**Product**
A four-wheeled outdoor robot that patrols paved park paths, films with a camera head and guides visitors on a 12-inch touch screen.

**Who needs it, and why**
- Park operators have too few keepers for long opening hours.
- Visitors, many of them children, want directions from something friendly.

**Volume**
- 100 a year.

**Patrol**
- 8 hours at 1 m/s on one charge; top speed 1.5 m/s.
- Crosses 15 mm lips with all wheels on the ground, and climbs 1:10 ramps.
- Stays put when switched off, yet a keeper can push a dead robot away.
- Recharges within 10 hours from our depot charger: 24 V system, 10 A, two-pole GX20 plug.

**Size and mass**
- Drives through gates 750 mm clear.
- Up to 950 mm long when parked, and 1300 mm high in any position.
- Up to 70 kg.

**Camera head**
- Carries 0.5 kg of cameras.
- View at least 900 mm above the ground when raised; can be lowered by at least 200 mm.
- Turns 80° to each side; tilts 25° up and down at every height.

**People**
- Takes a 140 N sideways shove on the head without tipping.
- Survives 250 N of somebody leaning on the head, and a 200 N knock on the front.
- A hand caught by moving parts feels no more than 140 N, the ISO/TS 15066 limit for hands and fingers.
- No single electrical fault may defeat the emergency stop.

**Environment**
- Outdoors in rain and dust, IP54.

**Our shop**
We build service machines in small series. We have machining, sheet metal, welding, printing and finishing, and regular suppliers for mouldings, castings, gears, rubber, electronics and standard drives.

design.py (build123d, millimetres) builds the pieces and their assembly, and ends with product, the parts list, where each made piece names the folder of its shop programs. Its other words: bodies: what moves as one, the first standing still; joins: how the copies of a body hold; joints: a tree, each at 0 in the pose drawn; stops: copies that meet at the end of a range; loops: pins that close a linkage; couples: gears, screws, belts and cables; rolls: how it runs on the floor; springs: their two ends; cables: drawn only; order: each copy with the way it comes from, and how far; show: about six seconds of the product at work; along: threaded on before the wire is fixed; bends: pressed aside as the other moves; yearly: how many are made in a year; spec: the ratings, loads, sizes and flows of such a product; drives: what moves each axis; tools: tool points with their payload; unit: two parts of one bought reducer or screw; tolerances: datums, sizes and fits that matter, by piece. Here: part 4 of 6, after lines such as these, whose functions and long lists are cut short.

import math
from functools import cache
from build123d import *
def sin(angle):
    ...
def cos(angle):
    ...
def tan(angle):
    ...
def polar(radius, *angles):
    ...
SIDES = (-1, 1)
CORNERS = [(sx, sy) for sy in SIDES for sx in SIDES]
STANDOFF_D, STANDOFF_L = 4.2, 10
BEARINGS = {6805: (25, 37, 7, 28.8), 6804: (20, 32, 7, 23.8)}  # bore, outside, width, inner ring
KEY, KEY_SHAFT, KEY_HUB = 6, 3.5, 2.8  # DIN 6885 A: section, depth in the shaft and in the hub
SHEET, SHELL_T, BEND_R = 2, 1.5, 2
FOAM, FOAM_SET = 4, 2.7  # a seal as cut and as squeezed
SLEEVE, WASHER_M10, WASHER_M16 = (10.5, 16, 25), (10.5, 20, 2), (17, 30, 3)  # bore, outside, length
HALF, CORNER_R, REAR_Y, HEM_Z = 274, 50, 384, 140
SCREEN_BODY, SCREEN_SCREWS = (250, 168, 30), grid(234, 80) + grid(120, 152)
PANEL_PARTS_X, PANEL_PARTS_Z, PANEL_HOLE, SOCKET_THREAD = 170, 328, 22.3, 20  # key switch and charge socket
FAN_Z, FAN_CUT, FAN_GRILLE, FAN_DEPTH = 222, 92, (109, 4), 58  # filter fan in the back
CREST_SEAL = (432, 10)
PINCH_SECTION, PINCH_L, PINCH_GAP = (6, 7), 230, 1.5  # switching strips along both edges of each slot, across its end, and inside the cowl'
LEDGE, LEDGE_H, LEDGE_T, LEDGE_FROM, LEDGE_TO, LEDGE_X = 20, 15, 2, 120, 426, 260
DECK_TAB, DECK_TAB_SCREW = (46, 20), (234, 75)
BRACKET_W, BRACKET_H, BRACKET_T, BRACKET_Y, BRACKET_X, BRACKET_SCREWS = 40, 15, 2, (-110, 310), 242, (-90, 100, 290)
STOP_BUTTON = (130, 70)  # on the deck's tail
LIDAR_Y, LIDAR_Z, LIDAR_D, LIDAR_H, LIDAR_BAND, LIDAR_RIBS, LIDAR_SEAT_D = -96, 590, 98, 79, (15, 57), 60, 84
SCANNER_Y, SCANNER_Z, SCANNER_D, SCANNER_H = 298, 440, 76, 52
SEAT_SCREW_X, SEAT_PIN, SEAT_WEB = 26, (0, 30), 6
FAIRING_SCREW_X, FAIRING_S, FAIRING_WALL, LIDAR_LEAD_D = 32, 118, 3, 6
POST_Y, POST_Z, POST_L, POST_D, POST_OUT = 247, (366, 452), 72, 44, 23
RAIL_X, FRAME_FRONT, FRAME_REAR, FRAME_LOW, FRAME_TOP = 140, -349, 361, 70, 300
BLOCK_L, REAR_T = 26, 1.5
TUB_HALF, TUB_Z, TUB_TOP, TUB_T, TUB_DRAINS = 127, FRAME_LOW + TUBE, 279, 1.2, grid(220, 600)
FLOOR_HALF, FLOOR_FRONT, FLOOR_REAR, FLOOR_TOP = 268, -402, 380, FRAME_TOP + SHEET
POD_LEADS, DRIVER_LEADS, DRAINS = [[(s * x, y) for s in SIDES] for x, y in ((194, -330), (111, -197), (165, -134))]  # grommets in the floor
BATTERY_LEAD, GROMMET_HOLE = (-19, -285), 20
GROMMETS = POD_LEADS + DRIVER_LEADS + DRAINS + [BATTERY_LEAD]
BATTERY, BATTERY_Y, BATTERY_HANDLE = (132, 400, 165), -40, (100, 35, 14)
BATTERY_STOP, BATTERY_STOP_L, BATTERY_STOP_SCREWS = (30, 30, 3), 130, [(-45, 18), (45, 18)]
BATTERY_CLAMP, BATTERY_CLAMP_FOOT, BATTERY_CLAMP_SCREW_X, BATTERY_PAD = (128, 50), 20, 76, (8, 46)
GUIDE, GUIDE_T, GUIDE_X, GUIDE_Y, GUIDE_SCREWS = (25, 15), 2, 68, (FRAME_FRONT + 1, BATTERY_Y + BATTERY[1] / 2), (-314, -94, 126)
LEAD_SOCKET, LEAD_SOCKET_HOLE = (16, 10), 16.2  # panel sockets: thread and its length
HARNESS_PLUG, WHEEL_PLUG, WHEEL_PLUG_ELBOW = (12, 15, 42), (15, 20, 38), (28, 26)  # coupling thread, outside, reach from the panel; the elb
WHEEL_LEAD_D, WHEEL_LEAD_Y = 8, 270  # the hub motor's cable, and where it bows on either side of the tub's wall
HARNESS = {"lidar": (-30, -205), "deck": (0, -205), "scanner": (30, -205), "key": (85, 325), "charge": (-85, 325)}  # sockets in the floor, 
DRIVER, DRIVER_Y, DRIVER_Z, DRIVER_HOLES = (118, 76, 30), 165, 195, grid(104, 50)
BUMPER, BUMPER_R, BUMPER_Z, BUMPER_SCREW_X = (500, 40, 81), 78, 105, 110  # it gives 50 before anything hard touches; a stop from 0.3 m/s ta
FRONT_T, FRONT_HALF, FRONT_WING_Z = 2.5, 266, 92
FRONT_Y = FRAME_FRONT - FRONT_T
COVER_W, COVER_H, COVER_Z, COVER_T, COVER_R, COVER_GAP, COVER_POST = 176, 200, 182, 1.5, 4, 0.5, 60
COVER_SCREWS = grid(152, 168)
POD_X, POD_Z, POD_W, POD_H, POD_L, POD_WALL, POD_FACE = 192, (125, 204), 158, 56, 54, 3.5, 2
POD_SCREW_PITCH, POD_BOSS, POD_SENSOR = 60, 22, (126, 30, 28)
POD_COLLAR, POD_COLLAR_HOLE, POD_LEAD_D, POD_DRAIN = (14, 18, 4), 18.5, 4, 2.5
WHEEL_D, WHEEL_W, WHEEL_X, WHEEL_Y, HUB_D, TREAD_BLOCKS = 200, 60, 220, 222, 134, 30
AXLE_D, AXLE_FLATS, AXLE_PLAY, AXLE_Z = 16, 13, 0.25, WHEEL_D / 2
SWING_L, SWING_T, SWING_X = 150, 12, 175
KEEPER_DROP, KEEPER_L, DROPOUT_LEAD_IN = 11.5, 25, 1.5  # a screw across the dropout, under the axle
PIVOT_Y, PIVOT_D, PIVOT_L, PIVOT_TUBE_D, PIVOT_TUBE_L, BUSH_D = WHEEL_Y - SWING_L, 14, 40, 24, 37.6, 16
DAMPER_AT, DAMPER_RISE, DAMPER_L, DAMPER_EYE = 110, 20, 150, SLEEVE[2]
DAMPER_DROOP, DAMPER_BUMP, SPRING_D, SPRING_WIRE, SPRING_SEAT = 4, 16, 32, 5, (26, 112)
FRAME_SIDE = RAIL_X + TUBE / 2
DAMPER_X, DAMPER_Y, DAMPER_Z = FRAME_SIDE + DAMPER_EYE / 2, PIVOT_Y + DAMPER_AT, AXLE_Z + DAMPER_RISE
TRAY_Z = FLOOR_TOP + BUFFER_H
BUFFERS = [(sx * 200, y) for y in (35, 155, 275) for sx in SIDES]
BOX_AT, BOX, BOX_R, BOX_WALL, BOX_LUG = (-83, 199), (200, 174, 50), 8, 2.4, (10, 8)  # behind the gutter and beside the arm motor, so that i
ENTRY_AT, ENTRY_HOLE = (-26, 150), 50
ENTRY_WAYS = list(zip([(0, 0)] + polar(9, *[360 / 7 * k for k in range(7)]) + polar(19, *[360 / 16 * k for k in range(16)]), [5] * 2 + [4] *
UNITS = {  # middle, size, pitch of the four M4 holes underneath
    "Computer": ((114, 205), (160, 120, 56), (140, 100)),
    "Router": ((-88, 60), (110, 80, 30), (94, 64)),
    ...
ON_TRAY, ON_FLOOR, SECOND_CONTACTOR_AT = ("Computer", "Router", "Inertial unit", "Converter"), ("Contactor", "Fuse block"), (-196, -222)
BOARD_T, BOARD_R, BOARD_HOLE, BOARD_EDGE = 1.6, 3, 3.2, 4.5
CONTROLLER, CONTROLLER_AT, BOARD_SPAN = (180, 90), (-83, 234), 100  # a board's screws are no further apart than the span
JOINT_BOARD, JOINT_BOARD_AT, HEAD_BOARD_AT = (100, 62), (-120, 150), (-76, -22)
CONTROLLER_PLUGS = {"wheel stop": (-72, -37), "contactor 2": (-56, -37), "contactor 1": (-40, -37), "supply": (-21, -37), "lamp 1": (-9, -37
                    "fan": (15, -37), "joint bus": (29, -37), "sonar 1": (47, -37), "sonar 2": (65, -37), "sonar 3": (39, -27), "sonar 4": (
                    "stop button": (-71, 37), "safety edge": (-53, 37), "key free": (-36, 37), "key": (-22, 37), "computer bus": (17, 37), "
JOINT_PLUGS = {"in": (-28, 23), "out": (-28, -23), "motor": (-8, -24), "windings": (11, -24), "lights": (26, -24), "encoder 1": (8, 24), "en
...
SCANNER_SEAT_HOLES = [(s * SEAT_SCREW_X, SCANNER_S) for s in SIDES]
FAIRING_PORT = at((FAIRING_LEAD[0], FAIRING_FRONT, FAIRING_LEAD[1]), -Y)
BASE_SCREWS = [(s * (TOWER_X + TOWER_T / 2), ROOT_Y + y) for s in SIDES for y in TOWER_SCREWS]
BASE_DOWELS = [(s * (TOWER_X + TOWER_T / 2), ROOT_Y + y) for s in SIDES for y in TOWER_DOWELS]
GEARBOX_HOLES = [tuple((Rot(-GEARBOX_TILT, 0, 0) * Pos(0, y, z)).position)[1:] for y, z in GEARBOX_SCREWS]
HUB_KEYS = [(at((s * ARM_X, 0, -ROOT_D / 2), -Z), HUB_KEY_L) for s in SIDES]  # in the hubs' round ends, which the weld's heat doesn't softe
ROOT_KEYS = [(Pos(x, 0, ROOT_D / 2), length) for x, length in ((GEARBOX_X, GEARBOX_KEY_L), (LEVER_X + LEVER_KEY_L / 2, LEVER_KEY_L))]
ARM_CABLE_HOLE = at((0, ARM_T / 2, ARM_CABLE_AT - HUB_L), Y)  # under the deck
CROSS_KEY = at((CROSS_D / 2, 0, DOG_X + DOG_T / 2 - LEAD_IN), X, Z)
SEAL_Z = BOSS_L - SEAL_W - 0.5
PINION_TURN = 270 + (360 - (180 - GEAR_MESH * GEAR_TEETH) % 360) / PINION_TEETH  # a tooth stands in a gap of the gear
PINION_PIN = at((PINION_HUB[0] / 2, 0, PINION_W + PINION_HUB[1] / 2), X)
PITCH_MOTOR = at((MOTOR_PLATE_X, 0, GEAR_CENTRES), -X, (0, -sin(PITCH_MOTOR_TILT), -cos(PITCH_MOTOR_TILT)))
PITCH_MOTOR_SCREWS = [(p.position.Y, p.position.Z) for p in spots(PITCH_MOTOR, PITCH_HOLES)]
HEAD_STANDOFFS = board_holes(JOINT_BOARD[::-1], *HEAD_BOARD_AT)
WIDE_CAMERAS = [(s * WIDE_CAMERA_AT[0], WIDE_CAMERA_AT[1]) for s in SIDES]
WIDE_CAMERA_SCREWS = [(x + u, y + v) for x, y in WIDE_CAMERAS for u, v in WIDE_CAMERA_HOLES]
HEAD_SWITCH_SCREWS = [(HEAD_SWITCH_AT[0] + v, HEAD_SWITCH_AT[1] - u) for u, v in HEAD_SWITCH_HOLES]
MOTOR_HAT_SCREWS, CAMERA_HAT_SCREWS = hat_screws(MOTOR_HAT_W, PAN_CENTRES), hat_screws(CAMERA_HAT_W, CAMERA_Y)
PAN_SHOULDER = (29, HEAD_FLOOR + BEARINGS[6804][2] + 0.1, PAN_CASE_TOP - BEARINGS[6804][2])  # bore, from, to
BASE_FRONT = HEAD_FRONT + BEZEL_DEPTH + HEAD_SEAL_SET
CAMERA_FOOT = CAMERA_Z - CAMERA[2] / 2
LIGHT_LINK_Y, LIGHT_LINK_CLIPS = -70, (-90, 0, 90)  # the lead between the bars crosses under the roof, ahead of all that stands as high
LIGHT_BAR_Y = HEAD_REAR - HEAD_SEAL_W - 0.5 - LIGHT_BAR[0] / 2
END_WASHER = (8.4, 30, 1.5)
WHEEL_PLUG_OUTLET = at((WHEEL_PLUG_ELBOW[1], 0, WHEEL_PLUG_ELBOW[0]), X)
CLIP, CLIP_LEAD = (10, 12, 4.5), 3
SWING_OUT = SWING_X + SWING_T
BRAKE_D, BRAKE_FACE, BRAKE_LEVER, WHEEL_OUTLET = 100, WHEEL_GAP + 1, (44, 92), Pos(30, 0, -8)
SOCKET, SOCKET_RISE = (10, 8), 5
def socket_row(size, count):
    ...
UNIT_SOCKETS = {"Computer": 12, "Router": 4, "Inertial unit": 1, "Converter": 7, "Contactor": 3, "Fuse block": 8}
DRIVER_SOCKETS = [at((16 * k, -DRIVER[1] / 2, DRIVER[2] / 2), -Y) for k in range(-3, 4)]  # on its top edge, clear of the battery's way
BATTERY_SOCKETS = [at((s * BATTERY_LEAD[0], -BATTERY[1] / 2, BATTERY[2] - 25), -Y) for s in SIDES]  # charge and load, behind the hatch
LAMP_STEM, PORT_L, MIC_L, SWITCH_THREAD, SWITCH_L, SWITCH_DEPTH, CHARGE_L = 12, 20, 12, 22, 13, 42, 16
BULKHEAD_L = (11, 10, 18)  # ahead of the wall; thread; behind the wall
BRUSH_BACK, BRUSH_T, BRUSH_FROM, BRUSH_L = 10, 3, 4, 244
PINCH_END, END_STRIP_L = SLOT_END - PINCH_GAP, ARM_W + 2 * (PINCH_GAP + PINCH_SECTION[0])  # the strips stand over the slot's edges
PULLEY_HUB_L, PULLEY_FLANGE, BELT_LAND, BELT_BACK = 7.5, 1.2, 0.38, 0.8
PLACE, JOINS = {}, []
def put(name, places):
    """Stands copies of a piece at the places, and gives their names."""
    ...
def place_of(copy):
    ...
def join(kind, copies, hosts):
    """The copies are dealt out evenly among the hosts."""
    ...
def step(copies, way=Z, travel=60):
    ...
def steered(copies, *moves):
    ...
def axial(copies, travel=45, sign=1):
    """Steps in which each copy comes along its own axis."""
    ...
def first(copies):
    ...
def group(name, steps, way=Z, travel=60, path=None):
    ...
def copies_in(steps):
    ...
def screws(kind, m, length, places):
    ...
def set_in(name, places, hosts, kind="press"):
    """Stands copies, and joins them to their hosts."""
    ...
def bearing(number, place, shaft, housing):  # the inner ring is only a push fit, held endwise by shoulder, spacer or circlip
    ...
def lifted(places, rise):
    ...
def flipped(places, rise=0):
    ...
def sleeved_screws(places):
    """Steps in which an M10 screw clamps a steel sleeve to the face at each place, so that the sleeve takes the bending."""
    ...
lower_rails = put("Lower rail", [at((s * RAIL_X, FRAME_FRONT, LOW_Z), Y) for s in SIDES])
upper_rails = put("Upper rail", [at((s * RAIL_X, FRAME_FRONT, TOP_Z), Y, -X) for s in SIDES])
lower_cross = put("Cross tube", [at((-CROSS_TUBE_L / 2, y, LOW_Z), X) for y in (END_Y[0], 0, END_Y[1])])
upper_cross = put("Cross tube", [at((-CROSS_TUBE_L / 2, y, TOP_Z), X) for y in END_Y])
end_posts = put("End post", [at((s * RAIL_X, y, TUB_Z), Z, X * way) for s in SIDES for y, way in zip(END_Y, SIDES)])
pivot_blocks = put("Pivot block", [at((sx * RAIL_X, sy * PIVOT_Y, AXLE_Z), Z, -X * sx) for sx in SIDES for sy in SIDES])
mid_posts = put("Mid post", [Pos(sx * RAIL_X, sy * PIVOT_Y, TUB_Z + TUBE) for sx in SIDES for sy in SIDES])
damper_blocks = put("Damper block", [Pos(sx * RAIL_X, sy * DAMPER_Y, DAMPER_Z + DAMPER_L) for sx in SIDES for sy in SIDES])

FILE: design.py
rivet_nuts = [nut for tubes, stations in ((upper_rails, RAIL_NUTS), (lower_cross + upper_cross, CROSS_TUBE_NUTS), (end_posts, END_POST_NUTS))
              for nut in set_in("Rivet nut", [place_of(tube) * p for tube in tubes for p in tube_nuts(stations)], tubes, "crimp")]
pivot_pins = set_in("Pivot pin", [at((sx * FRAME_SIDE, sy * PIVOT_Y, AXLE_Z), X * sx) for sx in SIDES for sy in SIDES], pivot_blocks)
ORDER = (first(lower_rails[:1]) + step(lower_cross, X, 30) + step(lower_rails[1:], X, 30) + step(end_posts + pivot_blocks) + step(mid_posts) + step(upper_rails) + step(upper_cross)
         + step(damper_blocks[:2], -X) + step(damper_blocks[2:], X) + axial(rivet_nuts, 20) + axial(pivot_pins, 70, sign=-1))

# ---- Suspension and wheels
WHEEL_NAMES = ["front right", "front left", "rear right", "rear left"]
RUNNING_GEAR, wheel_steps = {}, []
for name, (sx, sy) in zip(WHEEL_NAMES, CORNERS):
    out, damper_place = X * sx, Pos(sx * DAMPER_X, sy * DAMPER_Y, DAMPER_Z)
    pivot, axle = at((sx * PIVOT_TUBE_X, sy * PIVOT_Y, AXLE_Z), out), at((sx * SWING_OUT, sy * WHEEL_Y, AXLE_Z), out, Y * sy)
    damper, rod, spring = put("Damper body", [damper_place]), put("Damper rod", [damper_place]), put("Damper spring", lifted([damper_place], SPRING_SEAT[0]))
    plate = put("Swing plate", [at((sx * (SWING_X + SWING_T / 2) - sy * SWING_T / 2, sy * PIVOT_Y, AXLE_Z), X * sy, Y * sy)])
    tube = set_in("Pivot tube", [pivot], plate, "weld")
    bushes = set_in("Flanged bush", flipped([pivot]) + lifted([pivot], PIVOT_TUBE_L), tube)
    pin_end = at((sx * (FRAME_SIDE + PIVOT_L), sy * PIVOT_Y, AXLE_Z), out)
    bump = put("Damper bump rubber", lifted([damper_place], SPRING_SEAT[0] + 4))
    top_screw, low_screw = [sleeved_screws([at((sx * x, sy * DAMPER_Y, z), out * way)]) for x, z, way in ((FRAME_SIDE, DAMPER_Z + DAMPER_L, 1), (SWING_X, DAMPER_Z, -1))]
    stator = put("Wheel motor stator", [axle])
    wheel = [copy for part in ("hub", "cover screws", "tyre") for copy in put(f"Wheel motor {part}", [axle])]
    axle_nut = axial(put("Washer M16", flipped([axle], -SWING_T))) + axial(put("Axle nut", flipped([axle], -SWING_T - WASHER_M16[2])))
    keeper = screws("Cap", 5, KEEPER_L, [place_of(plate[0]) * KEEPER_HOLE])
    wheel_steps += group(f"{name} wheel", first(stator + wheel) + axle_nut, -Z, 120) + axial(keeper, 30)
    swing_steps = first(plate) + step(tube, -out) + axial(bushes, 20) + step(damper + rod + spring + bump, -out) + low_screw
    ORDER += group(f"{name} swing arm", swing_steps, out) + top_screw + axial(put("End washer", [pin_end])) + axial(screws("Cap", 8, 16, lifted([pin_end], END_WASHER[2])))
    RUNNING_GEAR[name] = {"swing arm": plate + tube + bushes + keeper + copies_in(low_screw + axle_nut) + stator, "wheel": wheel, "damper": damper + spring, "damper rod": rod + bump}

# ---- Tub, with the wheel drivers
TUB_INSIDE = Pos(0, 0, TUB_Z + TUB_T)
DRIVERS = [at((sx * (TUB_HALF - TUB_T), sy * DRIVER_Y, DRIVER_Z), -X * sx, Y * sx) for sx, sy in CORNERS]
drivers = put("Wheel driver", DRIVERS)
ORDER += group("tub", first(put("Tub", [Pos(0, 0, TUB_Z)])) + axial(drivers) + axial(screws("Button", 4, 8, DRIVER_SCREWS)), Y, RAIL_L + 10)
ORDER += axial(screws("Button", 5, 16, spots(TUB_INSIDE, TUB_SCREWS)))
for s, y in zip(SIDES, GUIDE_Y):
    guide = put("Battery guide", [at((s * GUIDE_X, y, TUB_Z + TUB_T), -Y * s, X * s)])
    nuts = set_in("Clinch nut M4", [Pos(s * GUIDE_HOLE_X, v, TUB_Z + TUB_T + GUIDE_T) for v in GUIDE_SCREWS], guide)
    ORDER += group(guide[0].lower(), first(guide) + axial(nuts), -Y, 580)
battery_stop = put("Battery stop", [TUB_INSIDE * at((-BATTERY_STOP_L / 2, GUIDE_Y[1], 0), X)])
ORDER += group("battery stop", first(battery_stop) + axial(set_in("Clinch nut M5", spots(TUB_INSIDE * Pos(0, 0, BATTERY_STOP[2]), BATTERY_STOP_HOLES), battery_stop)))
ORDER += axial(screws("Button", 4, 8, under(Pos(0, 0, TUB_Z), GUIDE_HOLES)) + screws("Button", 5, 10, under(Pos(0, 0, TUB_Z), BATTERY_STOP_HOLES)))
ORDER += axial(put("Wheel socket", WHEEL_SOCKETS), 20) + axial(put("Ring nut M16", flipped(WHEEL_SOCKETS, -TUB_T)), 20)

# ---- Rear and front plates
REAR, FRONT = at((0, FRAME_REAR + REAR_T, 0), Y, -X), at((0, FRONT_Y, 0), -Y)
REAR_INSIDE, FRONT_INSIDE = REAR * Pos(0, 0, -REAR_T), FRONT * Pos(0, 0, -FRONT_T)
ORDER += group("rear plate", first(put("Rear plate", [REAR_INSIDE])) + axial(put("Safety edge", spots(REAR, [(0, BUMPER_Z)])))
               + axial(screws("Button", 5, 10, under(REAR_INSIDE, [(s * BUMPER_SCREW_X, BUMPER_Z) for s in SIDES]))), Y)
ORDER += axial(screws("Button", 5, 16, spots(REAR, PLATE_SCREWS)))
front_plate, POD_PLACES, LAMP_PLACES = put("Front plate", [FRONT_INSIDE]), spots(FRONT, PODS), spots(FRONT, LAMPS)
COVER_POSTS = [(x, COVER_Z + z) for x, z in COVER_SCREWS]
pods = put("Pod", POD_PLACES)
pod_sensors = put("Depth camera", lifted(POD_PLACES[:2], POD_BOSS)) + put("Twin sonar", lifted(POD_PLACES[2:], POD_BOSS))
pod_faces = put("Pod window", lifted(POD_PLACES[:2], POD_L - POD_FACE)) + put("Sonar face", lifted(POD_PLACES[2:], POD_L - POD_FACE))
join("glue", pod_faces, pods)
lamps = put("Head lamp", LAMP_PLACES)
lamp_lenses = set_in("Head lamp lens", LAMP_PLACES, lamps, "glue")  # bonded by the lamp's maker
ORDER += group("front plate", first(front_plate) + axial(set_in("Clinch nut M5", under(FRONT_INSIDE, COVER_POSTS + BATTERY_CLAMP_SCREWS), front_plate)) + axial(pods) + axial(pod_sensors)
               + axial(screws("Button", 4, 30, under(FRONT_INSIDE, POD_SCREWS))) + axial(pod_faces) + axial(set_in("Pod plug", flipped(POD_PLACES, -POD_COLLAR[2]), pods))
               + axial(lamps + lamp_lenses) + axial(put("Ring nut M20", under(FRONT_INSIDE, LAMPS))), -Y)
ORDER += axial(screws("Black button", 5, 16, spots(FRONT, PLATE_SCREWS)), 70)

# ---- Floor and electronics tray
FLOOR, FLOOR_UNDER, TRAY, TRAY_UNDER = Pos(0, 0, FLOOR_TOP), Pos(0, 0, FRAME_TOP), Pos(0, 0, TRAY_Z + SHEET), Pos(0, 0, TRAY_Z)
UNIT_PLACES = {name: TRAY * Pos(*UNITS[name][0]) if name in ON_TRAY else FLOOR * Pos(*UNITS[name][0]) * Rot(0, 0, 180) for name in UNITS}
SECOND_CONTACTOR = FLOOR * Pos(*SECOND_CONTACTOR_AT) * Rot(0, 0, 180)
HARNESS_PLACES = {name: FLOOR * Pos(*point) for name, point in HARNESS.items()}
HARNESS_KINDS = {"lidar": "Sensor", "scanner": "Sensor", "deck": "Switch", "key": "Switch", "charge": "Power"}
harness_sockets, harness_plugs = [{name: put(f"{kind} lead {half}", [HARNESS_PLACES[name]])[0] for name, kind in HARNESS_KINDS.items()} for half in ("socket", "plug")]
floor = put("Floor", [FLOOR_UNDER])
floor_nuts = set_in("Clinch nut M5", under(FLOOR_UNDER, SHELL_SCREWS), floor) + set_in("Clinch nut M4", under(FLOOR_UNDER, BUFFERS), floor)
floor_units = [copy for name in ON_FLOOR for copy in put(name, [UNIT_PLACES[name]])] + put("Contactor", [SECOND_CONTACTOR]) + put("Loudspeaker", spots(FLOOR, SPEAKERS))
ORDER += group("floor", first(floor) + axial(floor_nuts) + axial(put("Grommet", spots(FLOOR_UNDER, GROMMETS))) + axial(floor_units)
               + axial(screws("Button", 4, 8, under(FLOOR_UNDER, FLOOR_UNIT_SCREWS))) + axial(harness_sockets.values()) + axial(put("Ring nut M16", under(FLOOR_UNDER, HARNESS.values()))))
ORDER += axial(screws("Button", 5, 16, spots(FLOOR, FLOOR_SCREWS)))
ORDER += axial(put("Rubber buffer plates", spots(FLOOR, BUFFERS)) + put("Rubber buffer", spots(FLOOR, BUFFERS)))
tray = put("Electronics tray", [TRAY_UNDER])
BOARDS = TRAY_UNDER * Pos(0, 0, STANDOFF_L)
ORDER += group("electronics tray", first(tray) + axial(set_in("Board standoff", spots(TRAY_UNDER, TRAY_STANDOFFS), tray) + set_in("Clinch nut M4", under(TRAY_UNDER, BOX_NUTS), tray))
               + axial(set_in("Cable entry", spots(TRAY_UNDER, [ENTRY_AT]), tray, "snap") + set_in("Board gasket", spots(TRAY, [BOX_AT]), tray, "glue"))
               + axial([copy for name in ON_TRAY for copy in put(name, [UNIT_PLACES[name]])]) + axial(screws("Button", 4, 8, under(TRAY_UNDER, unit_screws(ON_TRAY))))
               + axial(put("Controller board", spots(BOARDS, [CONTROLLER_AT])) + put("Joint board", spots(BOARDS, [JOINT_BOARD_AT])))
               + axial(screws("Button", 3, 8, lifted(spots(BOARDS, TRAY_STANDOFFS), BOARD_T))))
ORDER += axial(screws("Button", 4, 6, spots(TRAY, BUFFERS)))

# ---- Arm root drive
BASE = Pos(0, 0, FLOOR_TOP)
TOWER_FACES = [ROOT * at((s * (TOWER_X + TOWER_T), 0, 0), X * s) for s in SIDES]
ROOT_ENCODER = ROOT * at((-TOWER_X, 0, 0), X, -Y)
GEARBOX_INPUT = WORM * at((0, 0, 0), Y)
ADAPTER = GEARBOX_INPUT * Pos(0, 0, INPUT_Y)
ARM_MOTOR = ADAPTER * Pos(0, 0, ADAPTER_T) * Rot(180, 0, 0)
LEVER = ARMS * at((LEVER_X, 0, 0), X, Z)
STOP_PLACES = spots(ROOT * at((-TOWER_X, 0, 0), X), STOPS)
towers = put("Encoder tower", [ROOT * Pos(-TOWER_X, 0, 0)]) + put("Drive tower", [ROOT * Pos(TOWER_X, 0, 0)])
root_shaft, root_base = put("Root shaft", [ARMS]), put("Root base", [BASE])
root_bearings = [bearing(6804, place, root_shaft, [plate]) for place, plate in zip(flipped(TOWER_FACES), towers)]
*hub_keys, gearbox_key, lever_key = [put(f"Key 6x6x{length}", lifted([ARMS * place], -KEY_SHAFT)) for place, length in HUB_KEYS + ROOT_KEYS]
worm, worm_wheel = put("Gearbox input", [GEARBOX_INPUT]), put("Gearbox output", [ARMS * at((GEARBOX_X - GEARBOX_SLEEVE[1] / 2, 0, 0), X, Z)])
limiter = put("Gearbox limiter", flipped([place_of(worm_wheel[0])]))
root_encoder, root_encoder_ring = put("Encoder 20", [ROOT_ENCODER]), set_in("Encoder 20 ring", [ROOT_ENCODER], root_shaft, "glue")
arm_motor, arm_motor_shaft = put("Arm motor", [ARM_MOTOR]) + put("Arm motor brake", [ARM_MOTOR]), put("Arm motor shaft", [ARM_MOTOR])
shaft_steps = (first(root_shaft) + axial(gearbox_key + lever_key) + step(put("Stop lever", [LEVER]), -X, 130)
               + axial(screws("Set", 5, 6, [LEVER * at((ROOT_D / 2 - KEY_SHAFT + KEY + 6, 0, LEVER_T / 2), X)])))
motor_steps = (first(arm_motor + arm_motor_shaft) + axial(put("Motor adapter", [ADAPTER]), sign=-1)
               + axial(screws("Cap", 4, 12, under(ADAPTER * Pos(0, 0, ADAPTER_SEAT), ROOT_MOTOR_HOLES))))
gearbox_steps = (first(put("Gearbox case", [GEARBOX]) + worm + worm_wheel + limiter) + group("arm motor", motor_steps, Plane(ADAPTER).z_dir)
                 + axial(screws("Cap", 5, 20, spots(ADAPTER * Pos(0, 0, ADAPTER_T), INPUT_SCREWS)), 190))
ORDER += group("root drive", first(towers[1:]) + step(root_bearings[1], X) + group("gearbox", gearbox_steps, -X)
               + axial(screws("Cap", 6, 16, lifted(spots(TOWER_FACES[1], GEARBOX_HOLES), -GEARBOX_SINK[1])))
               + group("root shaft", shaft_steps, -X, 200)
               + group("encoder tower", first(towers[:1]) + step(root_bearings[0], -X) + step(root_encoder + root_encoder_ring, X)
                       + axial(screws("Button", 3, 8, lifted(spots(ROOT_ENCODER, ENCODER_HOLES), ENCODER_EAR))) + axial(put("Stop sleeve", STOP_PLACES)) + sleeved_screws(STOP_PLACES), -X, 130)
               + group("root base", first(root_base) + axial(set_in("Dowel 5x16", spots(BASE, BASE_DOWELS), root_base)), -Z)
               + axial(screws("Countersunk", 6, 20, under(BASE, BASE_SCREWS))))
ORDER += axial(screws("Button", 5, 20, spots(BASE * Pos(0, 0, BASE_T), ROOT_SCREWS)))
BULKHEADS = [ROOT * at((s * (TOWER_X + TOWER_T + BULKHEAD_AT[0]), GUTTER_Y[1] - GUTTER_WALL, BULKHEAD_AT[1]), -Y) for s in SIDES]
for s, side, socket, drain in zip(SIDES, ("Right", "Left"), BULKHEADS, DRAINS):
    gutter = put(f"{side} gutter", [ROOT * at((s * (TOWER_X + TOWER_T), 0, 0), Z, Y)])
    ORDER += (group(gutter[0].lower(), first(gutter) + axial(put("Bulkhead socket", [socket])) + axial(put("Ring nut M12", flipped([socket], -GUTTER_WALL))), X * s)
              + axial(screws("Button", 4, 12, [ROOT * at((s * (TOWER_X + TOWER_T + GUTTER_EAR[1]), y, z), X * s) for y, z in GUTTER_SCREWS]))
              + axial(set_in("Drain hose", under(Pos(0, 0, ROOT_Z + HOSE_TOP), [drain]), gutter), 130))
root_spacers = put("Root spacer", TOWER_FACES)
ORDER += axial(root_spacers, 90) + axial(hub_keys[0] + hub_keys[1], 20)

# ---- Neck; its bosses, cover and lid are bedded on liquid gasket, which is not drawn
CROSS_AXIS = CROSS * at((0, 0, 0), X, -Z)
DOG = CROSS_AXIS * Pos(0, 0, DOG_X)
BOSSES = [NECK * at((s * BOSS_X, 0, 0), X * s) for s in SIDES]
COVER_OUTSIDE, PITCH_ENCODER = NECK * at((NECK_W / 2, 0, 0), X), NECK * at((NECK_INSIDE, 0, 0), -X, -Y)
MOTOR_PLATE = NECK * at((SHELF_X, 0, 0), X)
PINION = NECK * at((PINION_X, 0, GEAR_CENTRES), -X, (0, cos(PINION_TURN), sin(PINION_TURN)))
cross_shaft, neck_housing, bosses = put("Cross shaft", [CROSS_AXIS]), put("Neck housing", [NECK]), put("Neck boss", BOSSES)
neck_bearings = [bearing(6805, place * Pos(0, 0, BOSS_SEAT), cross_shaft, [boss]) for place, boss in zip(BOSSES, bosses)]
boss_screws = [screws("Button", 3, 12, under(place * Pos(0, 0, BOSS_SINK - NECK_SIDE), BOSS_SCREWS)) for place in BOSSES]
slip_ring = set_in("Tolerance ring", [CROSS_AXIS * Pos(0, 0, SLIP_RING_X)], cross_shaft, "snap")
gear = set_in("Pitch gear", flipped([CROSS_AXIS], GEAR_X), slip_ring)
gear_steps = (first(cross_shaft) + step(slip_ring, -X, 160) + step(gear, -X, 170) + axial(put(f"Key 6x6x{DOG_KEY_L}", lifted([CROSS_AXIS * CROSS_KEY], -KEY_SHAFT)))
              + step(put("Stop dog", [DOG]), -X, 150) + axial(screws("Set", 5, 6, [DOG * at((CROSS_D / 2 - KEY_SHAFT + KEY + 6, 0, DOG_T / 2), X)])))
pitch_encoder, pitch_encoder_ring = put("Encoder 25", [PITCH_ENCODER]), set_in("Encoder 25 ring", [PITCH_ENCODER], cross_shaft, "glue")
pitch_motor, pitch_shaft = put("Pitch motor", [NECK * PITCH_MOTOR]), put("Pitch motor shaft", lifted([PINION], PINION_X - MOTOR_PLATE_X))
pinion = put("Pitch pinion", [PINION])
pinion_pin = set_in("Spring pin", lifted([PINION * PINION_PIN], -PINION_HUB[0] / 2), pinion)
join("press", pinion_pin, pitch_shaft)
circlips = set_in("Circlip", [CROSS * at((s * CLIP_X, 0, 0), X * s) for s in SIDES], cross_shaft, "snap")
spindle = put("Pan spindle", [HEAD])
drive_steps = (first(put("Pitch motor plate", [MOTOR_PLATE])) + step(pitch_motor + pitch_shaft, X) + axial(screws("Countersunk", 4, 10, under(MOTOR_PLATE, PITCH_MOTOR_SCREWS)))
               + step(pinion, -X) + axial(pinion_pin))
cover_steps = (first(put("Neck cover", [NECK])) + group("left boss", first(bosses[1:]) + step(neck_bearings[1], X), X) + axial(boss_screws[1])
               + step(pitch_encoder + pitch_encoder_ring, -X) + axial(screws("Button", 3, 8, lifted(spots(PITCH_ENCODER, ENCODER_HOLES), ENCODER_EAR))))
neck_steps = (first(neck_housing) + group("right boss", first(bosses[:1]) + step(neck_bearings[0], -X), -X) + axial(boss_screws[0], 100)
              + group("cross shaft", gear_steps, X, 240) + group("pitch drive", drive_steps, X, 100) + axial(screws("Cap", 4, 12, lifted(spots(MOTOR_PLATE, SHELF_SCREWS), MOTOR_PLATE_T)), 80)
              + group("neck cover", cover_steps, X, 160) + step(put("Neck lid", [NECK]), X) + axial(screws("Countersunk", 3, 12, spots(COVER_OUTSIDE, NECK_COVER_SCREWS + NECK_LID_SCREWS)))
              + axial(circlips, 70) + axial(set_in("Shaft seal", lifted(BOSSES, SEAL_Z), bosses), 70) + axial(put("Microphone", [NECK * at((0, -NECK_DEEP / 2, MIC_Z), -Y)]))
              + axial(screws("Cap", 5, 10, spots(HEAD, PAN_STOPS)) + spindle)
              + axial(screws("Countersunk", 4, 10, spots(HEAD * Pos(0, 0, SPINDLE_FLANGE[1] - SPINDLE_SINK), SPINDLE_SCREWS)), 80))

# ---- Arms
arm_steps = []
for s, side in zip(SIDES, ("Right", "Left")):
    tube = put("Arm tube", [ARMS * Pos(s * ARM_X, 0, HUB_L)])
    hub, eye = set_in("Arm hub", [ARMS * Pos(s * ARM_X, 0, 0)], tube, "weld"), set_in(f"{side} arm eye", flipped([CROSS * Pos(s * ARM_X, 0, 0)]), tube, "weld")
    end = ARMS * at((s * ARM_OUT, 0, 0), X * s)
    grommet = put("Arm grommet", lifted([place_of(tube[0]) * ARM_CABLE_HOLE], -ARM_WALL))
    arm_steps.append(group(f"{side.lower()} arm", first(tube) + axial(hub + eye, sign=-1) + axial(grommet), X * s, 70) + axial(put("End washer", [end]))
                     + axial(screws("Cap", 8, 16, lifted([end], END_WASHER[2]))))
cross_screws = screws("Cap", 5, 10, [CROSS * at((s * x, ARM_T / 2 - EYE_SINK[1], 0), Y) for s in SIDES for x in CROSS_SCREW_X])
ORDER += arm_steps[1] + group("neck", neck_steps, -X, 70) + arm_steps[0] + axial(cross_screws)

# ---- Head
HEAD_UNDER, HEAD_INSIDE = HEAD * Pos(0, 0, HEAD_BASE_Z), HEAD * Pos(0, 0, HEAD_FLOOR)
PAN_ENCODER, PAN_MOTOR = HEAD * Pos(0, 0, PAN_CASE_TOP) * Rot(0, 0, 180), HEAD * Pos(0, PAN_CENTRES, PAN_MOTOR_Z) * Rot(180, 0, 0)
PULLEY_PLACES = [HEAD * Pos(0, y, PULLEY_Z) for y in (0, PAN_CENTRES)]
ZOOM_CAMERA, HEAD_BOARD = HEAD * Pos(0, CAMERA_Y, CAMERA_FOOT), HEAD_UNDER * Pos(*HEAD_BOARD_AT, STANDOFF_L) * Rot(0, 0, 90)
SWITCH_PLACE = HEAD_INSIDE * Pos(*HEAD_SWITCH_AT) * Rot(0, 0, -90)
head_base, pan_housing, hood = put("Head base", [HEAD_UNDER]), put("Pan housing", [HEAD]), put("Head hood", [HEAD])
pan_bearings = [bearing(6804, HEAD * Pos(0, 0, z), spindle, pan_housing) for z in (HEAD_FLOOR, PAN_SHOULDER[2])]
pan_spacer = put("Pan spacer", [HEAD_INSIDE * Pos(0, 0, BEARINGS[6804][2])])
pan_encoder, pan_encoder_ring = put("Encoder 20", [PAN_ENCODER]), put("Encoder 20 ring", [PAN_ENCODER])

motor_bracket, camera_bracket = put("Pan motor bracket", [HEAD_INSIDE * Pos(0, PAN_CENTRES, 0)]), put("Camera bracket", [HEAD_INSIDE * Pos(0, CAMERA_Y, 0)])
pan_motor, pan_shaft = put("Pan motor", [PAN_MOTOR]), put("Pan motor shaft", [PAN_MOTOR])
large_pulley, small_pulley = [put(f"Pulley {teeth} teeth", [place]) for teeth, place in zip(PAN_TEETH, PULLEY_PLACES)]
large_set_screw = screws("Set", 4, 6, [PULLEY_PLACES[0] * at((SPINDLE_D / 2 + 6, 0, PULLEY_HUB_L / 2), X)])
small_set_screw = screws("Set", 3, 4, [PULLEY_PLACES[1] * at((MOTOR_FLAT + 4, 0, PULLEY_HUB_L / 2), X)])
pan_nut = put("Ring nut M20", lifted(PULLEY_PLACES[:1], PULLEY_L))
belt = put("Pan belt", [HEAD * Pos(0, 0, PULLEY_Z + (PULLEY_HUB_L + PULLEY_L) / 2) * Rot(0, 0, 90)])
HAT_FEET = HEAD_INSIDE * Pos(0, 0, SHEET)
base_nuts = [copy for name, place, points in (("Board standoff", HEAD_UNDER, HEAD_STANDOFFS), ("Clinch nut M4", HEAD_INSIDE, HEAD_SCREWS), ("Clinch nut M5", HEAD_INSIDE, [(0, PAN_STOP_R)]))
             for copy in set_in(name, spots(place, points), head_base)]
base_steps = (first(head_base) + axial(base_nuts, 130) + axial(screws("Cap", 5, 6, under(HEAD_UNDER, [(0, PAN_STOP_R)])))
              + step(set_in("Head back seal", [HEAD * Pos(0, HEAD_REAR, 0)], head_base, "glue"), Y) + step(set_in("Head front seal", [HEAD_UNDER * Pos(0, BASE_FRONT, 0)], head_base, "glue"), -Y)
              + group("pan bearing", first(pan_housing) + step(pan_bearings[0], -Z) + step(pan_spacer) + step(pan_bearings[1]) + step(pan_encoder + pan_encoder_ring)
                      + axial(screws("Button", 3, 8, lifted(spots(PAN_ENCODER, ENCODER_HOLES), ENCODER_EAR))))
              + group("pan drive", first(motor_bracket) + axial(set_in("Clinch nut M4", spots(HAT_FEET, MOTOR_HAT_SCREWS), motor_bracket), 70) + step(pan_motor + pan_shaft)
                      + axial(screws("Button", 3, 8, spots(PAN_MOTOR * Pos(0, 0, SHEET), NEMA_HOLES)), 70) + step(small_pulley, -Z) + steered(small_set_screw, X * 12, -Z * 50), travel=130)
              + group("zoom camera", first(camera_bracket) + axial(set_in("Clinch nut M4", spots(HAT_FEET, CAMERA_HAT_SCREWS), camera_bracket)) + axial(put("Zoom camera", [ZOOM_CAMERA]))
                      + axial(screws("Button", 4, 8, under(ZOOM_CAMERA * Pos(0, 0, -SHEET), CAMERA_HOLES))), travel=130)
              + axial(put("Wide camera", spots(HEAD_INSIDE, WIDE_CAMERAS)) + put("Network switch", [SWITCH_PLACE]), 130)
              + axial(screws("Button", 4, 10, under(HEAD_UNDER, PAN_CASE_SCREWS + WIDE_CAMERA_SCREWS + HEAD_SWITCH_SCREWS)))
              + axial(screws("Button", 4, 8, under(HEAD_UNDER, MOTOR_HAT_SCREWS + CAMERA_HAT_SCREWS))) + axial(put("Joint board", [HEAD_BOARD]), 130)
              + axial(screws("Button", 3, 8, spots(HEAD_UNDER * Pos(0, 0, STANDOFF_L + BOARD_T), HEAD_STANDOFFS)), 130))
bezel = set_in("Head bezel", [HEAD * Pos(0, HEAD_FRONT, 0)], hood, "weld")
face_window = set_in("Face window", [HEAD * Pos(0, HEAD_FRONT, 0)], bezel, "glue")  # the adhesive is elastic, and its 0.3 mm line is not drawn
light_bars = set_in("Light bar", [HEAD * at((s * (HEAD_W / 2 - SHEET), LIGHT_BAR_Y, STRIP_Z), -X * s) for s in SIDES], hood, "glue")
strips = set_in("Side strip", [HEAD * Pos(x, 0, 0) for x in (-HEAD_W / 2, HEAD_W / 2 - STRIP_T)], light_bars, "glue")
strip_screws = screws("Button", 3, 5, [HEAD * at((s * HEAD_W / 2, STRIP_SCREW_Y, STRIP_Z), X * s) for s in SIDES])
camera_window = set_in("Camera window", [HEAD * at((0, HEAD_FRONT + FACE_T, CAMERA_Z), -Y)], face_window, "glue")
eyes = set_in("Eye", [HEAD * at((s * EYE_X, HEAD_FRONT, EYE_Z), -Y) for s in SIDES], face_window, "glue")
ear_feet = set_in("Ear foot", [HEAD * Pos(s * EAR_FOOT_X, EAR_Y + EAR_T / 2, HEAD_TOP) for s in SIDES], hood, "glue")
ears = set_in("Ear", [HEAD * at((0, EAR_Y, HEAD_TOP), -Y * s, X * s) for s in SIDES], ear_feet, "glue")
cable_clips = set_in("Cable clip", under(HEAD * Pos(0, 0, HEAD_TOP - SHEET), [(x, LIGHT_LINK_Y) for x in LIGHT_LINK_CLIPS]), hood, "glue")
hood_steps = (first(hood) + step(bezel, -Y) + steered(cable_clips, -Z * 10, Y * 200) + step(light_bars, Y, 140) + step(face_window, -Y) + step(strips[:1], -X) + step(strips[1:], X)
              + axial(strip_screws + camera_window + eyes) + step(ear_feet) + step(ears))
head_steps = (group("head base", base_steps, travel=80) + step(large_pulley, travel=90) + axial(large_set_screw, 110) + axial(pan_nut, 70) + [{"put": belt, "in_place": "wound"}]
              + group("head hood", hood_steps, -Y, 240) + axial(screws("Button", 4, 8, under(HEAD * Pos(0, 0, HEAD_LOW), HEAD_SCREWS))))
ORDER += head_steps

# ---- Side shell
side_shell = put("Side shell", [SHELL])
seam_strips = set_in("Seam strip", [PANEL * at((x, 0, 0), X) for x in (-SKIN, SKIN - SHELL_T)], side_shell, "weld")
brackets = set_in("Shell bracket", [at((s * SKIN, y, FLOOR_TOP), Y * s, -X * s) for s, y in zip(SIDES, BRACKET_Y[::-1])], side_shell, "weld")
ledges = set_in("Deck ledge", [DECK * at((s * SKIN, v, LEDGE_TOP), -Y * s, -X * s) for s, v in zip(SIDES, (LEDGE_FROM, LEDGE_TO))], side_shell, "weld")
deck_tabs = set_in("Deck tab", [DECK * at((s * (SKIN - SHELL_T), DECK_TAB_SCREW[1], LEDGE_TOP - SHEET), Z, -X * s) for s in SIDES], seam_strips, "weld")
tail_ledge = set_in("Tail ledge", [TAIL * Pos(0, 0, LEDGE_TOP)], side_shell, "weld")
COWL_SCREW_AXES = [PANEL * p for p in COWL_SCREW_PLACES]
shell_nuts = (set_in("Clinch nut M4", flipped(COWL_SCREW_AXES, -2 * SHELL_T), seam_strips) + set_in("Clinch nut M4", under(DECK * Pos(0, 0, LEDGE_TOP - LEDGE_T), LEDGE_HOLES), ledges)
              + set_in("Clinch nut M4", under(TAIL * Pos(0, 0, LEDGE_TOP - SHEET), TAIL_HOLES), tail_ledge) + set_in("Clinch nut M4", under(DECK * Pos(0, 0, LEDGE_TOP - SHEET), TAB_HOLES), deck_tabs))
shell_steps = (first(side_shell) + step(tail_ledge) + [s for k, way in enumerate((X, -X)) for s in step([seam_strips[k], brackets[k], ledges[k]], way) + step([deck_tabs[k]], way)]
               + axial(shell_nuts, 20))
ANTENNAS = [post * Pos(POST_OUT, 0, POST_Z[1] - POST_Z[0]) for post in POSTS]
for s, place, top in zip(SIDES, POSTS, ANTENNAS):
    post, inside = put("Antenna post", [place]), [place * p for p in POST_SCREWS]
    shell_steps += (group(post[0].lower(), first(post) + axial(set_in("Insert", inside, post)) + axial(set_in("Antenna", [top], post, "glue")), X * s)
                    + axial(screws("Button", 4, 8, lifted(inside, SHELL_T))))
CORNER_SAG = 0.22  # under a nut in the rolled corner
FAN = at((0, REAR_Y, FAN_Z), Y)
shell_steps += (axial(put("Flank sonar", PORTS) + put("Key switch", [KEY_SWITCH_PLACE]) + put("Charge socket", [SOCKET_PLACE]) + screws("Black cap", 5, 10, EARTH_STUDS), 60)
                + axial(put("Ring nut M24", flipped(PORTS, -SHELL_T)) + put("Ring nut M22", flipped([KEY_SWITCH_PLACE], -SHELL_T)) + put("Ring nut M20", flipped([SOCKET_PLACE], -SHELL_T))
                        + put("Lock nut M5", flipped(EARTH_STUDS, -SHELL_T - CORNER_SAG)), 50)
                + axial(set_in("Socket cap", [SOCKET_PLACE], ["Charge socket-1"])))
SHELL_WASHERS = spots(FLOOR * Pos(0, 0, BRACKET_T), SHELL_SCREWS)
ORDER += group("side shell", shell_steps, Y, 800) + axial(put("Washer M5", SHELL_WASHERS)) + axial(screws("Button", 5, 10, lifted(SHELL_WASHERS, 1)))
ORDER += axial(set_in("Fan", [FAN], side_shell, "snap"), 70) + axial([harness_plugs["key"], harness_plugs["charge"]], 20)

# ---- The boards' cover is closed over the finished harness, with nothing above it
ORDER += axial(put("Board cover", spots(TRAY, [BOX_AT])), 200) + axial(screws("Button", 4, 12, lifted(spots(TRAY, BOX_NUTS), BOX_LUG[1])), 200)

# ---- Deck
DECK_FACE, DECK_BACK, TAIL_FACE, TAIL_BACK = [place * Pos(0, 0, z) for place in (DECK, TAIL) for z in (DECK_TOP, DECK_UNDER)]
LIDAR, SCANNER, STOP_PLACE = Pos(0, LIDAR_Y, LIDAR_Z), Pos(0, SCANNER_Y, SCANNER_Z), spots(TAIL_FACE, [STOP_BUTTON])[0]
gaskets = (set_in("Deck gasket", [DECK * Pos(s * LEDGE_X, (LEDGE_FROM + LEDGE_TO) / 2, LEDGE_TOP) for s in SIDES], ledges, "glue")
           + set_in("Tail gasket", [TAIL * Pos(0, 0, LEDGE_TOP)], tail_ledge, "glue"))
deck = put("Deck", [DECK])
deck_steps = first(deck)
for name, place, face_place, back, points, sensor in (("Lidar", LIDAR, DECK_FACE, DECK_BACK, LIDAR_SEAT_HOLES, put("Lidar", [LIDAR]) + put("Lidar window", [LIDAR])),
                                                      ("Scanner", SCANNER, TAIL_FACE, TAIL_BACK, SCANNER_SEAT_HOLES, put("Rear scanner", [SCANNER]))):
    sensor_base = put(f"{name} seat", [place])
    deck_steps += (group(name.lower(), first(sensor_base) + axial(set_in("Insert", under(face_place, points), sensor_base))
                         + axial(set_in("Dowel 5x10", [place * Pos(*SEAT_PIN, -7)], sensor_base, "glue")) + step(sensor)
                         + axial(put("Washer M6", flipped([place], -SEAT_WEB))) + axial(screws("Cap", 6, 16, flipped([place], -SEAT_WEB - 1.6))))
                   + axial(screws("Button", 4, 8, under(back, points))))
fairing = put("Lidar fairing", [LIDAR])
fairing_steps = first(fairing) + axial(set_in("Insert", under(DECK_FACE, FAIRING_HOLES), fairing)) + axial(put("Fairing grommet", lifted([FAIRING_PORT], -FAIRING_WALL)))
deck_steps += (group("fairing", fairing_steps, Plane(DECK).y_dir, 100)
               + axial(put("Grommet", under(DECK_FACE, [(0, FAIRING_S)]))) + axial(screws("Button", 4, 8, under(DECK_BACK, FAIRING_HOLES)))
               + axial(put("Emergency stop", [STOP_PLACE]) + put("Emergency stop mushroom", [STOP_PLACE]), 60) + axial(put("Ring nut M22", flipped([STOP_PLACE], -SHEET)), 50))
brushes = [set_in(f"{side} slot brush", [DECK_FACE], deck, "glue")[0] for side in ("Right", "Left")]
PINCH_STRIPS = [DECK_FACE * Pos(s * (ARM_X + edge * (END_STRIP_L - PINCH_SECTION[0]) / 2), PINCH_END - PINCH_L / 2, z) for s in SIDES for edge, z in zip(SIDES, (0, BRUSH_T))]
END_STRIPS = [DECK_FACE * Pos(s * ARM_X, PINCH_END + PINCH_SECTION[0] / 2) * Rot(0, 0, 90) for s in SIDES]
MAT = DECK_FACE * Pos(0, MAT_S)
deck_steps += (axial(brushes, 20) + axial(set_in("Pinch strip", PINCH_STRIPS, deck + brushes[:1] + deck + brushes[1:], "glue"), 20) + axial(set_in("End strip", END_STRIPS, deck, "glue"), 20)
               + axial(set_in("Pinch mat", [MAT], deck, "glue") + set_in("Scanner pad", lifted([SCANNER], SCANNER_H), ["Rear scanner-1"], "glue"), 20))
deck_spacers = put("Deck spacer", spots(DECK * Pos(0, 0, LEDGE_TOP), LEDGE_HOLES + TAB_HOLES) + spots(TAIL * Pos(0, 0, LEDGE_TOP), TAIL_HOLES))
ORDER += (axial(gaskets) + axial(deck_spacers, 20) + group("deck", deck_steps, path=[Z * 52, Plane(DECK).y_dir * 620])
          + axial(screws("Button", 4, 10, spots(DECK_FACE, TAB_HOLES)) + screws("Black button", 4, 10, spots(DECK_FACE, LEDGE_HOLES + TOWER_DECK_HOLES) + spots(TAIL_FACE, TAIL_HOLES)), 20)
          + axial([harness_plugs[name] for name in ("lidar", "deck", "scanner")], 20))  # through the open front

# ---- Cowl, battery and its cover
SCREEN_BACK = flipped([SCREEN], -SCREEN_BODY[2] - SHEET)[0]
cowl = put("Cowl", [PANEL])
COWL_STRIPS = [p * Rot(0, 0, 90) for p in under(PANEL * Pos(0, 0, -SHELL_T), [(s * ARM_X, -PINCH_SECTION[0] / 2) for s in SIDES])]  # a rising arm presses a fist against them
ORDER += group("cowl", first(cowl) + axial(set_in("Crest seal", under(PANEL * Pos(0, 0, -SHELL_T), [(0, -CREST_SEAL[1] / 2)]), cowl, "glue"))
               + axial(set_in("Cowl strip", COWL_STRIPS, cowl, "glue"), 20)
               + axial(put("Screen gasket", lifted([SCREEN], -FOAM_SET))) + axial(put("Screen", [SCREEN]) + put("Screen glass", [SCREEN]))
               + axial(put("Screen clamp", [SCREEN_BACK]), 90) + axial(screws("Button", 4, 8, spots(SCREEN_BACK, SCREEN_SCREWS)), 70), Plane(PANEL).z_dir, 150)
ORDER += axial(screws("Black button", 4, 8, COWL_SCREW_AXES))
BATTERY_COVER = FRONT * Pos(0, COVER_Z, COVER_POST + COVER_T)
BATTERY_PLACE, CLAMP_FEET = TUB_INSIDE * Pos(0, BATTERY_Y, 0), FRONT * Pos(0, 0, SHEET)
CLAMP_PLACE = CLAMP_FEET * Pos(0, BATTERY_MIDDLE, 0) * Rot(180, 0, 0)
battery_clamp = put("Battery clamp", [CLAMP_PLACE])
pads = set_in("Battery pad", [CLAMP_PLACE * Pos(s * (BATTERY_CLAMP[0] - BATTERY_PAD[0]) / 2 - s * (BEND_R + SHEET), 0, BATTERY_CLAMP_RISE) for s in SIDES], battery_clamp, "glue")
ORDER += (step(put("Battery", [BATTERY_PLACE]), -Y, 600) + group("battery clamp", first(battery_clamp) + axial(pads), -Y, 130)
          + axial(screws("Button", 5, 10, spots(CLAMP_FEET, BATTERY_CLAMP_SCREWS))) + axial(put("Cover post", spots(FRONT, COVER_POSTS)))
          + axial(put("Battery cover", [BATTERY_COVER]), 80) + axial(screws("Button", 5, 10, spots(BATTERY_COVER, COVER_SCREWS))))

# ---- The wheels go up into their dropouts with the body closed, and come out so: plug off, keeper screw out, nut slack
ORDER += wheel_steps + [s for place, (sx, sy) in zip(WHEEL_SOCKETS, CORNERS) for s in steered(put("Wheel plug", [place]), X * sx * 21, Y * sy * 36, -Z * 240)]

# ---- What moves as one
BODIES = {"chassis": []}
for name, parts in RUNNING_GEAR.items():
    BODIES.update({f"{name} {part}": copies for part, copies in parts.items()})
BODIES["worm"] = worm + arm_motor_shaft
BODIES["arms"] = (copies_in(shaft_steps + arm_steps[0] + arm_steps[1] + gear_steps) + hub_keys[0] + hub_keys[1] + root_spacers + root_encoder_ring + pitch_encoder_ring + circlips + cross_screws
                  + worm_wheel + limiter + [rings[0] for rings in root_bearings + neck_bearings])
BODIES["pinion"] = pinion + pinion_pin + pitch_shaft
BODIES["neck"] = ([copy for copy in copies_in(neck_steps) if copy not in BODIES["arms"] + BODIES["pinion"]] + pan_spacer + pan_encoder_ring + large_pulley + large_set_screw + pan_nut
                  + [rings[0] for rings in pan_bearings])
BODIES["pan pulley"] = small_pulley + small_set_screw + pan_shaft
BODIES["head"] = [copy for copy in copies_in(head_steps) if copy not in BODIES["neck"] + BODIES["pan pulley"]]

# ==== Wiring
# Rails:
#   24 V battery -> 80 A main fuse in the fuse block, on 10 mm2. The charge socket goes to the battery's own fused charge port.
#   24 V drives: fuse block -> two 100 A contactors in series -> fuse block, on 10 mm2; from there 40 A on 4 mm2 to each side's two wheel drivers (10 A rated, 16 A peak each),
#     and 7.5 A on 1 mm2 to the tray's joint board. All peaks together are 71 A.
#   24 V head, 2.5 A: tray's joint board (3 A fuse) -> M8 bulkhead socket -> cordset of 0.34 mm2 -> head's joint board.
#   24 V logic, 5 A fuse: fuse block -> controller board (2 A) -> key switch -> stop relays' coils, head lamps, fan, pinch loop.
#   24 V stop: the same feed -> controller board (4 A) -> both stop relays -> contactors' coils and, on 0.5 mm2, the wheel drivers' torque-off inputs and brake supply.
#   12 V, 10 A: fuse block (10 A) -> converter -> computer, router, screen, lidar and scanner, 70 W in all; the key's second pole enables it.
#   Power over Ethernet, 15 W: computer -> network switch in the head -> the three cameras.
#   5 V, 3 A and 3.3 V, 0.8 A: made on each board, for its processor, the sonars and the encoders.
# On patrol it takes 150 W: converter 78, traction 26, four brakes held at half voltage 15, wheel drivers 8, contactors and relays 7.5, lamps and light bars 8, boards 5, fan and sonars 3.5.
#   Nine tenths of the battery's 1440 Wh last 8.6 hours.
# Stop circuit, two channels: each runs through one contact of the safety edge and one of the stop button to a force-guided relay on the controller board.
#   Channel A switches plus and channel B minus, so that a short between them blows the fuse. Either relay takes the torque off the wheels, breaks the brakes' supply,
#   which the motors cannot feed, and drops a contactor. The controller reads both channels, the NC contacts of relays and contactors, and the drive rail;
#   it starts again only when all have opened and the keeper has acknowledged the stop, and precharges the rail before the second contactor closes.
#   Held at "free", the key's third and fourth poles bridge the safety edge alone, so that the keeper can drive off what it presses on. The controller reverses at 0.3 m/s at most.
# Pinch loop: the six strips round the slots, the two inside the cowl's top edge, the mat and the scanner's pad lie in series on an input of the controller; opening one stops arms and neck and backs them off.
# CAN bus, 120 ohm at each end: head's joint board - tray's joint board - controller - rear left - front left - front right - rear right wheel driver.
# Drivers and inputs:
#   Each hub motor, with its Hall sensors, encoder and brake: its own wheel driver, by one cable that parts at a socket in the wheel well.
#     It has three phases of 1.5 mm2 and twelve cores of 0.14 mm2 in a polyurethane jacket.
#   Arm motor (2.1 A rated, 3.1 A peak for a second at most), arm brake and arm encoder: the joint board on the tray, which reads the motor's current.
#   Pitch motor (bridge limited to 1.4 A), pan motor, their encoders and the light bars: the joint board in the head, fed up the left arm.
#   Each lamp and sonar, and the fan: its own plug on the controller board.
#   Cameras: the network switch, and from it down the right arm to the computer. Microphone: the zoom camera's audio input.
# The harness goes in with floor and tray, and all that is fitted later plugs into it outside the boards' cover. The deck's three leads part behind the cowl, the shell's two behind the tray.
# Each arm's cable is a cordset with M8 plugs of 10 mm, which pass every hole on its way; it parts at the gutter's bulkhead socket and in the head.
# A pair or a bundle is drawn as one cable; the units' plugs, cable ties and braided sleeves are not drawn
POWER, SIGNAL, DATA = "#d9601a plastic", "black rubber", "#3a5fa8 plastic"


def cable(d, finish, *legs):
    """A cable through corners, rounded to four diameters where there is room. Each leg is a body and its corners."""
    corners = [(body, Vector(point)) for body, *points in legs for point in points]
    ways = [b - a for (_, a), (_, b) in zip(corners, corners[1:])]
    rooms = [way.length / (1 if k in (0, len(ways) - 1) else 2) - 0.5 for k, way in enumerate(ways)]
    through = [(*corners[0], ways[0])]
    for k, (body, corner) in enumerate(corners[1:-1]):
        reach = min(4 * d * max(tan(ways[k].get_angle(ways[k + 1]) / 2), 0.2), rooms[k], rooms[k + 1])
        through += [(body, corner - ways[k].normalized() * reach, ways[k]), (body, corner + ways[k + 1].normalized() * reach, ways[k + 1])]
    through.append((*corners[-1], ways[-1]))
    return {"d": d, "finish": finish, "through": [[body, [round(v, 1) for v in point], [round(v, 3) for v in way.normalized()]] for body, point, way in through]}


def within(place, *points):
    return [(place * Pos(*point)).position for point in points]


def leaving(place, run, start=SOCKET_RISE):
    return within(place, (0, 0, start), (0, 0, start + run))


def entering(place, run, start=SOCKET_RISE):
    return leaving(place, run, start)[::-1]


def unit_plug(name, k, place=None):
    size = UNITS[name][1]
    return within(place or UNIT_PLACES[name], (*socket_row(size, UNIT_SOCKETS[name])[k], size[2] + SOCKET_RISE))[0]


def driver_plug(corner, k):
    """Counted from the end of the tub: motor, supply, bus, bus, stop, stop, supply."""
    return within(DRIVERS[corner] * DRIVER_SOCKETS[3 + (3 - k) * math.prod(CORNERS[corner])], (0, 0, SOCKET_RISE))[0]


def controller_plug(name):
    return within(BOARDS * Pos(*CONTROLLER_AT), (*CONTROLLER_PLUGS[name], BOARD_T + PLUG_H))[0]


def joint_plug(name, board=BOARDS * Pos(*JOINT_BOARD_AT)):
    return within(board, (*JOINT_PLUGS[name], BOARD_T + PLUG_H))[0]


def rise(plug, z, *corners):
    """Up from a plug to the height z, and on through corners at that height."""
    return [plug, (plug.X, plug.Y, z), *[(x, y, z) for x, y in corners]]

def drop(plug, z, *corners):
    return rise(plug, z, *corners[::-1])[::-1]


def fixed(d, finish, *points):
    return cable(d, finish, ("chassis", *points))


def across(d, finish, start, end, z, *corners):
    return fixed(d, finish, *rise(start, z, *corners), *drop(end, z))


def boxed(way, plug, *points):
    """From a plug under the board cover, down through a way of the cable entry, below the tray to the place of the first point, and on through the points."""
    (x, y), d = ENTRY_WAYS[way]
    over, below, entry = TRAY_Z + 45 - way % 4 * 4, 276 + way % 4 * 6, (ENTRY_AT[0] + x, ENTRY_AT[1] + y)
    return [*rise(plug, over, entry), (*entry, below), (*tuple(points[0])[:2], below), *points]


def to_box(way, finish, plug, *points):
    return fixed(ENTRY_WAYS[way][1], finish, *boxed(way, plug, *points[::-1]))


def head_plug(name):
    return joint_plug(name, HEAD_BOARD)


def switch_plug(k):
    return within(SWITCH_PLACE, (*socket_row(HEAD_SWITCH, 4)[k], HEAD_SWITCH[2] + SOCKET_RISE))[0]


def up_the_arm(side, finish, lane, end):
    """From the gutter's socket through arm, cross shaft, neck and spindle into the head, with a loop at each joint."""
    x, exit_x, bow_x = side * CROSS_CABLE_X, CROSS_EXIT_X + side * 3, NECK_BOW_X + side * 3
    loop = [(side * u, y, 443) for u, y in ((183, -10), (183, -85), (140, -85), (140, -40))]
    return cable(ARM_LEAD_D, finish, ("chassis", *leaving(BULKHEADS[side > 0], 40, BULKHEAD_L[0]), *loop),
                 ("arms", *within(ARMS, (side * ARM_X, 55, ARM_CABLE_AT), (side * ARM_X, 0, ARM_CABLE_AT), (x, 0, ARM_L - 80), (x, 0, ARM_L), (exit_x, 0, ARM_L), (exit_x, 0, ARM_L - 33),
                                  (bow_x, -30, ARM_L - 33))),
                 ("neck", *within(NECK, *[(bow_x, y + side * 6, z) for y, z in NECK_BOW], (*lane, 132), (*lane, NECK_H + SPINDLE_TOP + 30))), ("head", *end))


def harness_plug(name):
    return within(HARNESS_PLACES[name], (0, 0, HARNESS_PLUG[2]))[0]


def harness_tail(name):
    return within(HARNESS_PLACES[name], (0, 0, -LEAD_SOCKET[1]))[0]


def under_the_deck(name):
    """Forward over the root shaft, and down behind the screen to its plug."""
    x = HARNESS[name][0]
    return [(x, -130, 540), (x, -130, 440), *drop(harness_plug(name), 400)]


def up_the_spindle(start, lane, end):
    return cable(3, SIGNAL, ("neck", *start, *within(NECK, (*lane, 132), (*lane, NECK_H + SPINDLE_TOP + 22))), ("head", *end))


H = HEAD.position.Z
LANES = polar(4.2, 190, 270) + polar(5.2, 335, 50, 125)
AHEAD, BELOW = 0, 270  # where cables drop through the floor's window, ahead of the tray, and how high they run from the floor's sockets
CHARGE_PORT, LOAD_PORT = [BATTERY_PLACE * place for place in BATTERY_SOCKETS]
LIDAR_FORK, SCANNER_FORK = [Vector(HARNESS[name][0], -70, 340) for name in ("lidar", "scanner")]  # where their leads fork into Ethernet and supply
DECK_FORK = within(MAT, (0, -40, -24))[0]  # where the leads of stop button and mat join
COWL_FORK = Vector(HARNESS["deck"][0], -130, 490)  # where the cowl's strips plug into the deck's lead
HOOD_WALL, HOOD_ROOF = HEAD_W / 2 - SHEET - CLIP_LEAD / 2, HEAD_TOP - SHEET - CLIP[2] / 2
COUPLING = within(HEAD, (-99, 30, 112), (-99, -25, 112))  # the left arm's cable plugs into the head board's lead
CABLES = [
    fixed(10, POWER, *leaving(LOAD_PORT, BATTERY_FRONT - SOCKET_RISE - BATTERY_LEAD[1]), (*BATTERY_LEAD, 380), *drop(unit_plug("Fuse block", 2), 380)),
    fixed(5, POWER, *leaving(SOCKET_PLACE, -45, -CHARGE_L), (-PANEL_PARTS_X, 323, 368), *drop(harness_plug("charge"), 368)),
    fixed(5, POWER, *rise(harness_tail("charge"), BELOW - 2, (-85, 280), (19, 200), (19, -290)), *entering(CHARGE_PORT, 45)),
    across(6, POWER, unit_plug("Fuse block", 7), unit_plug("Contactor", 0), 382),
    across(6, POWER, unit_plug("Contactor", 1), unit_plug("Contactor", 1, SECOND_CONTACTOR), 382),
    across(6, POWER, unit_plug("Contactor", 0, SECOND_CONTACTOR), unit_plug("Fuse block", 6), 389),
    *[across(6, POWER, unit_plug("Fuse block", fuse), driver_plug(k, 1), 372, (s * 72, -232)) for k, (s, fuse) in enumerate(zip(SIDES, (5, 0)))],
    *[across(6, POWER, driver_plug(k, 6), driver_plug(k + 2, 6), 262) for k in (0, 1)],
    *[across(3, DATA, driver_plug(a, k), driver_plug(b, k), 278) for a, b, k in ((3, 1, 3), (1, 0, 2), (0, 2, 3))],
    *[across(4, SIGNAL, driver_plug(a, k), driver_plug(b, k), 274) for a, b, k in ((3, 1, 5), (1, 0, 4), (0, 2, 5))],  # torque off and brake supply
    across(1.5, DATA, driver_plug(2, 2) - Y * 3, driver_plug(2, 2) + Y * 3, 252),  # 120 ohm at the end of the bus
    *[fixed(WHEEL_LEAD_D, SIGNAL, *rise(driver_plug(k, 0), 270, (sx * 75, sy * WHEEL_LEAD_Y)), *entering(WHEEL_SOCKETS[k], -27, -LEAD_SOCKET[1]))
      for k, (sx, sy) in enumerate(CORNERS)],
    *[cable(WHEEL_LEAD_D, SIGNAL, ("chassis", *leaving(WHEEL_SOCKETS[k] * WHEEL_PLUG_OUTLET, 20, 0)),
            (f"{name} swing arm", (sx * 130, sy * WHEEL_LEAD_Y, AXLE_Z + 30), *entering(PLACE["Wheel motor stator"][k] * WHEEL_OUTLET, -25, 0)))
      for k, (name, (sx, sy)) in enumerate(zip(WHEEL_NAMES, CORNERS))],
    across(5, POWER, unit_plug("Fuse block", 1), unit_plug("Converter", 6), 388, (70, -180)),
    across(4, POWER, unit_plug("Converter", 5), unit_plug("Computer", 0), 402, (42, 70)),
    across(4, POWER, unit_plug("Converter", 0), unit_plug("Router", 3), 376),
    across(4, DATA, unit_plug("Router", 2), unit_plug("Computer", 1), 407, (30, 90), (36, 128)),
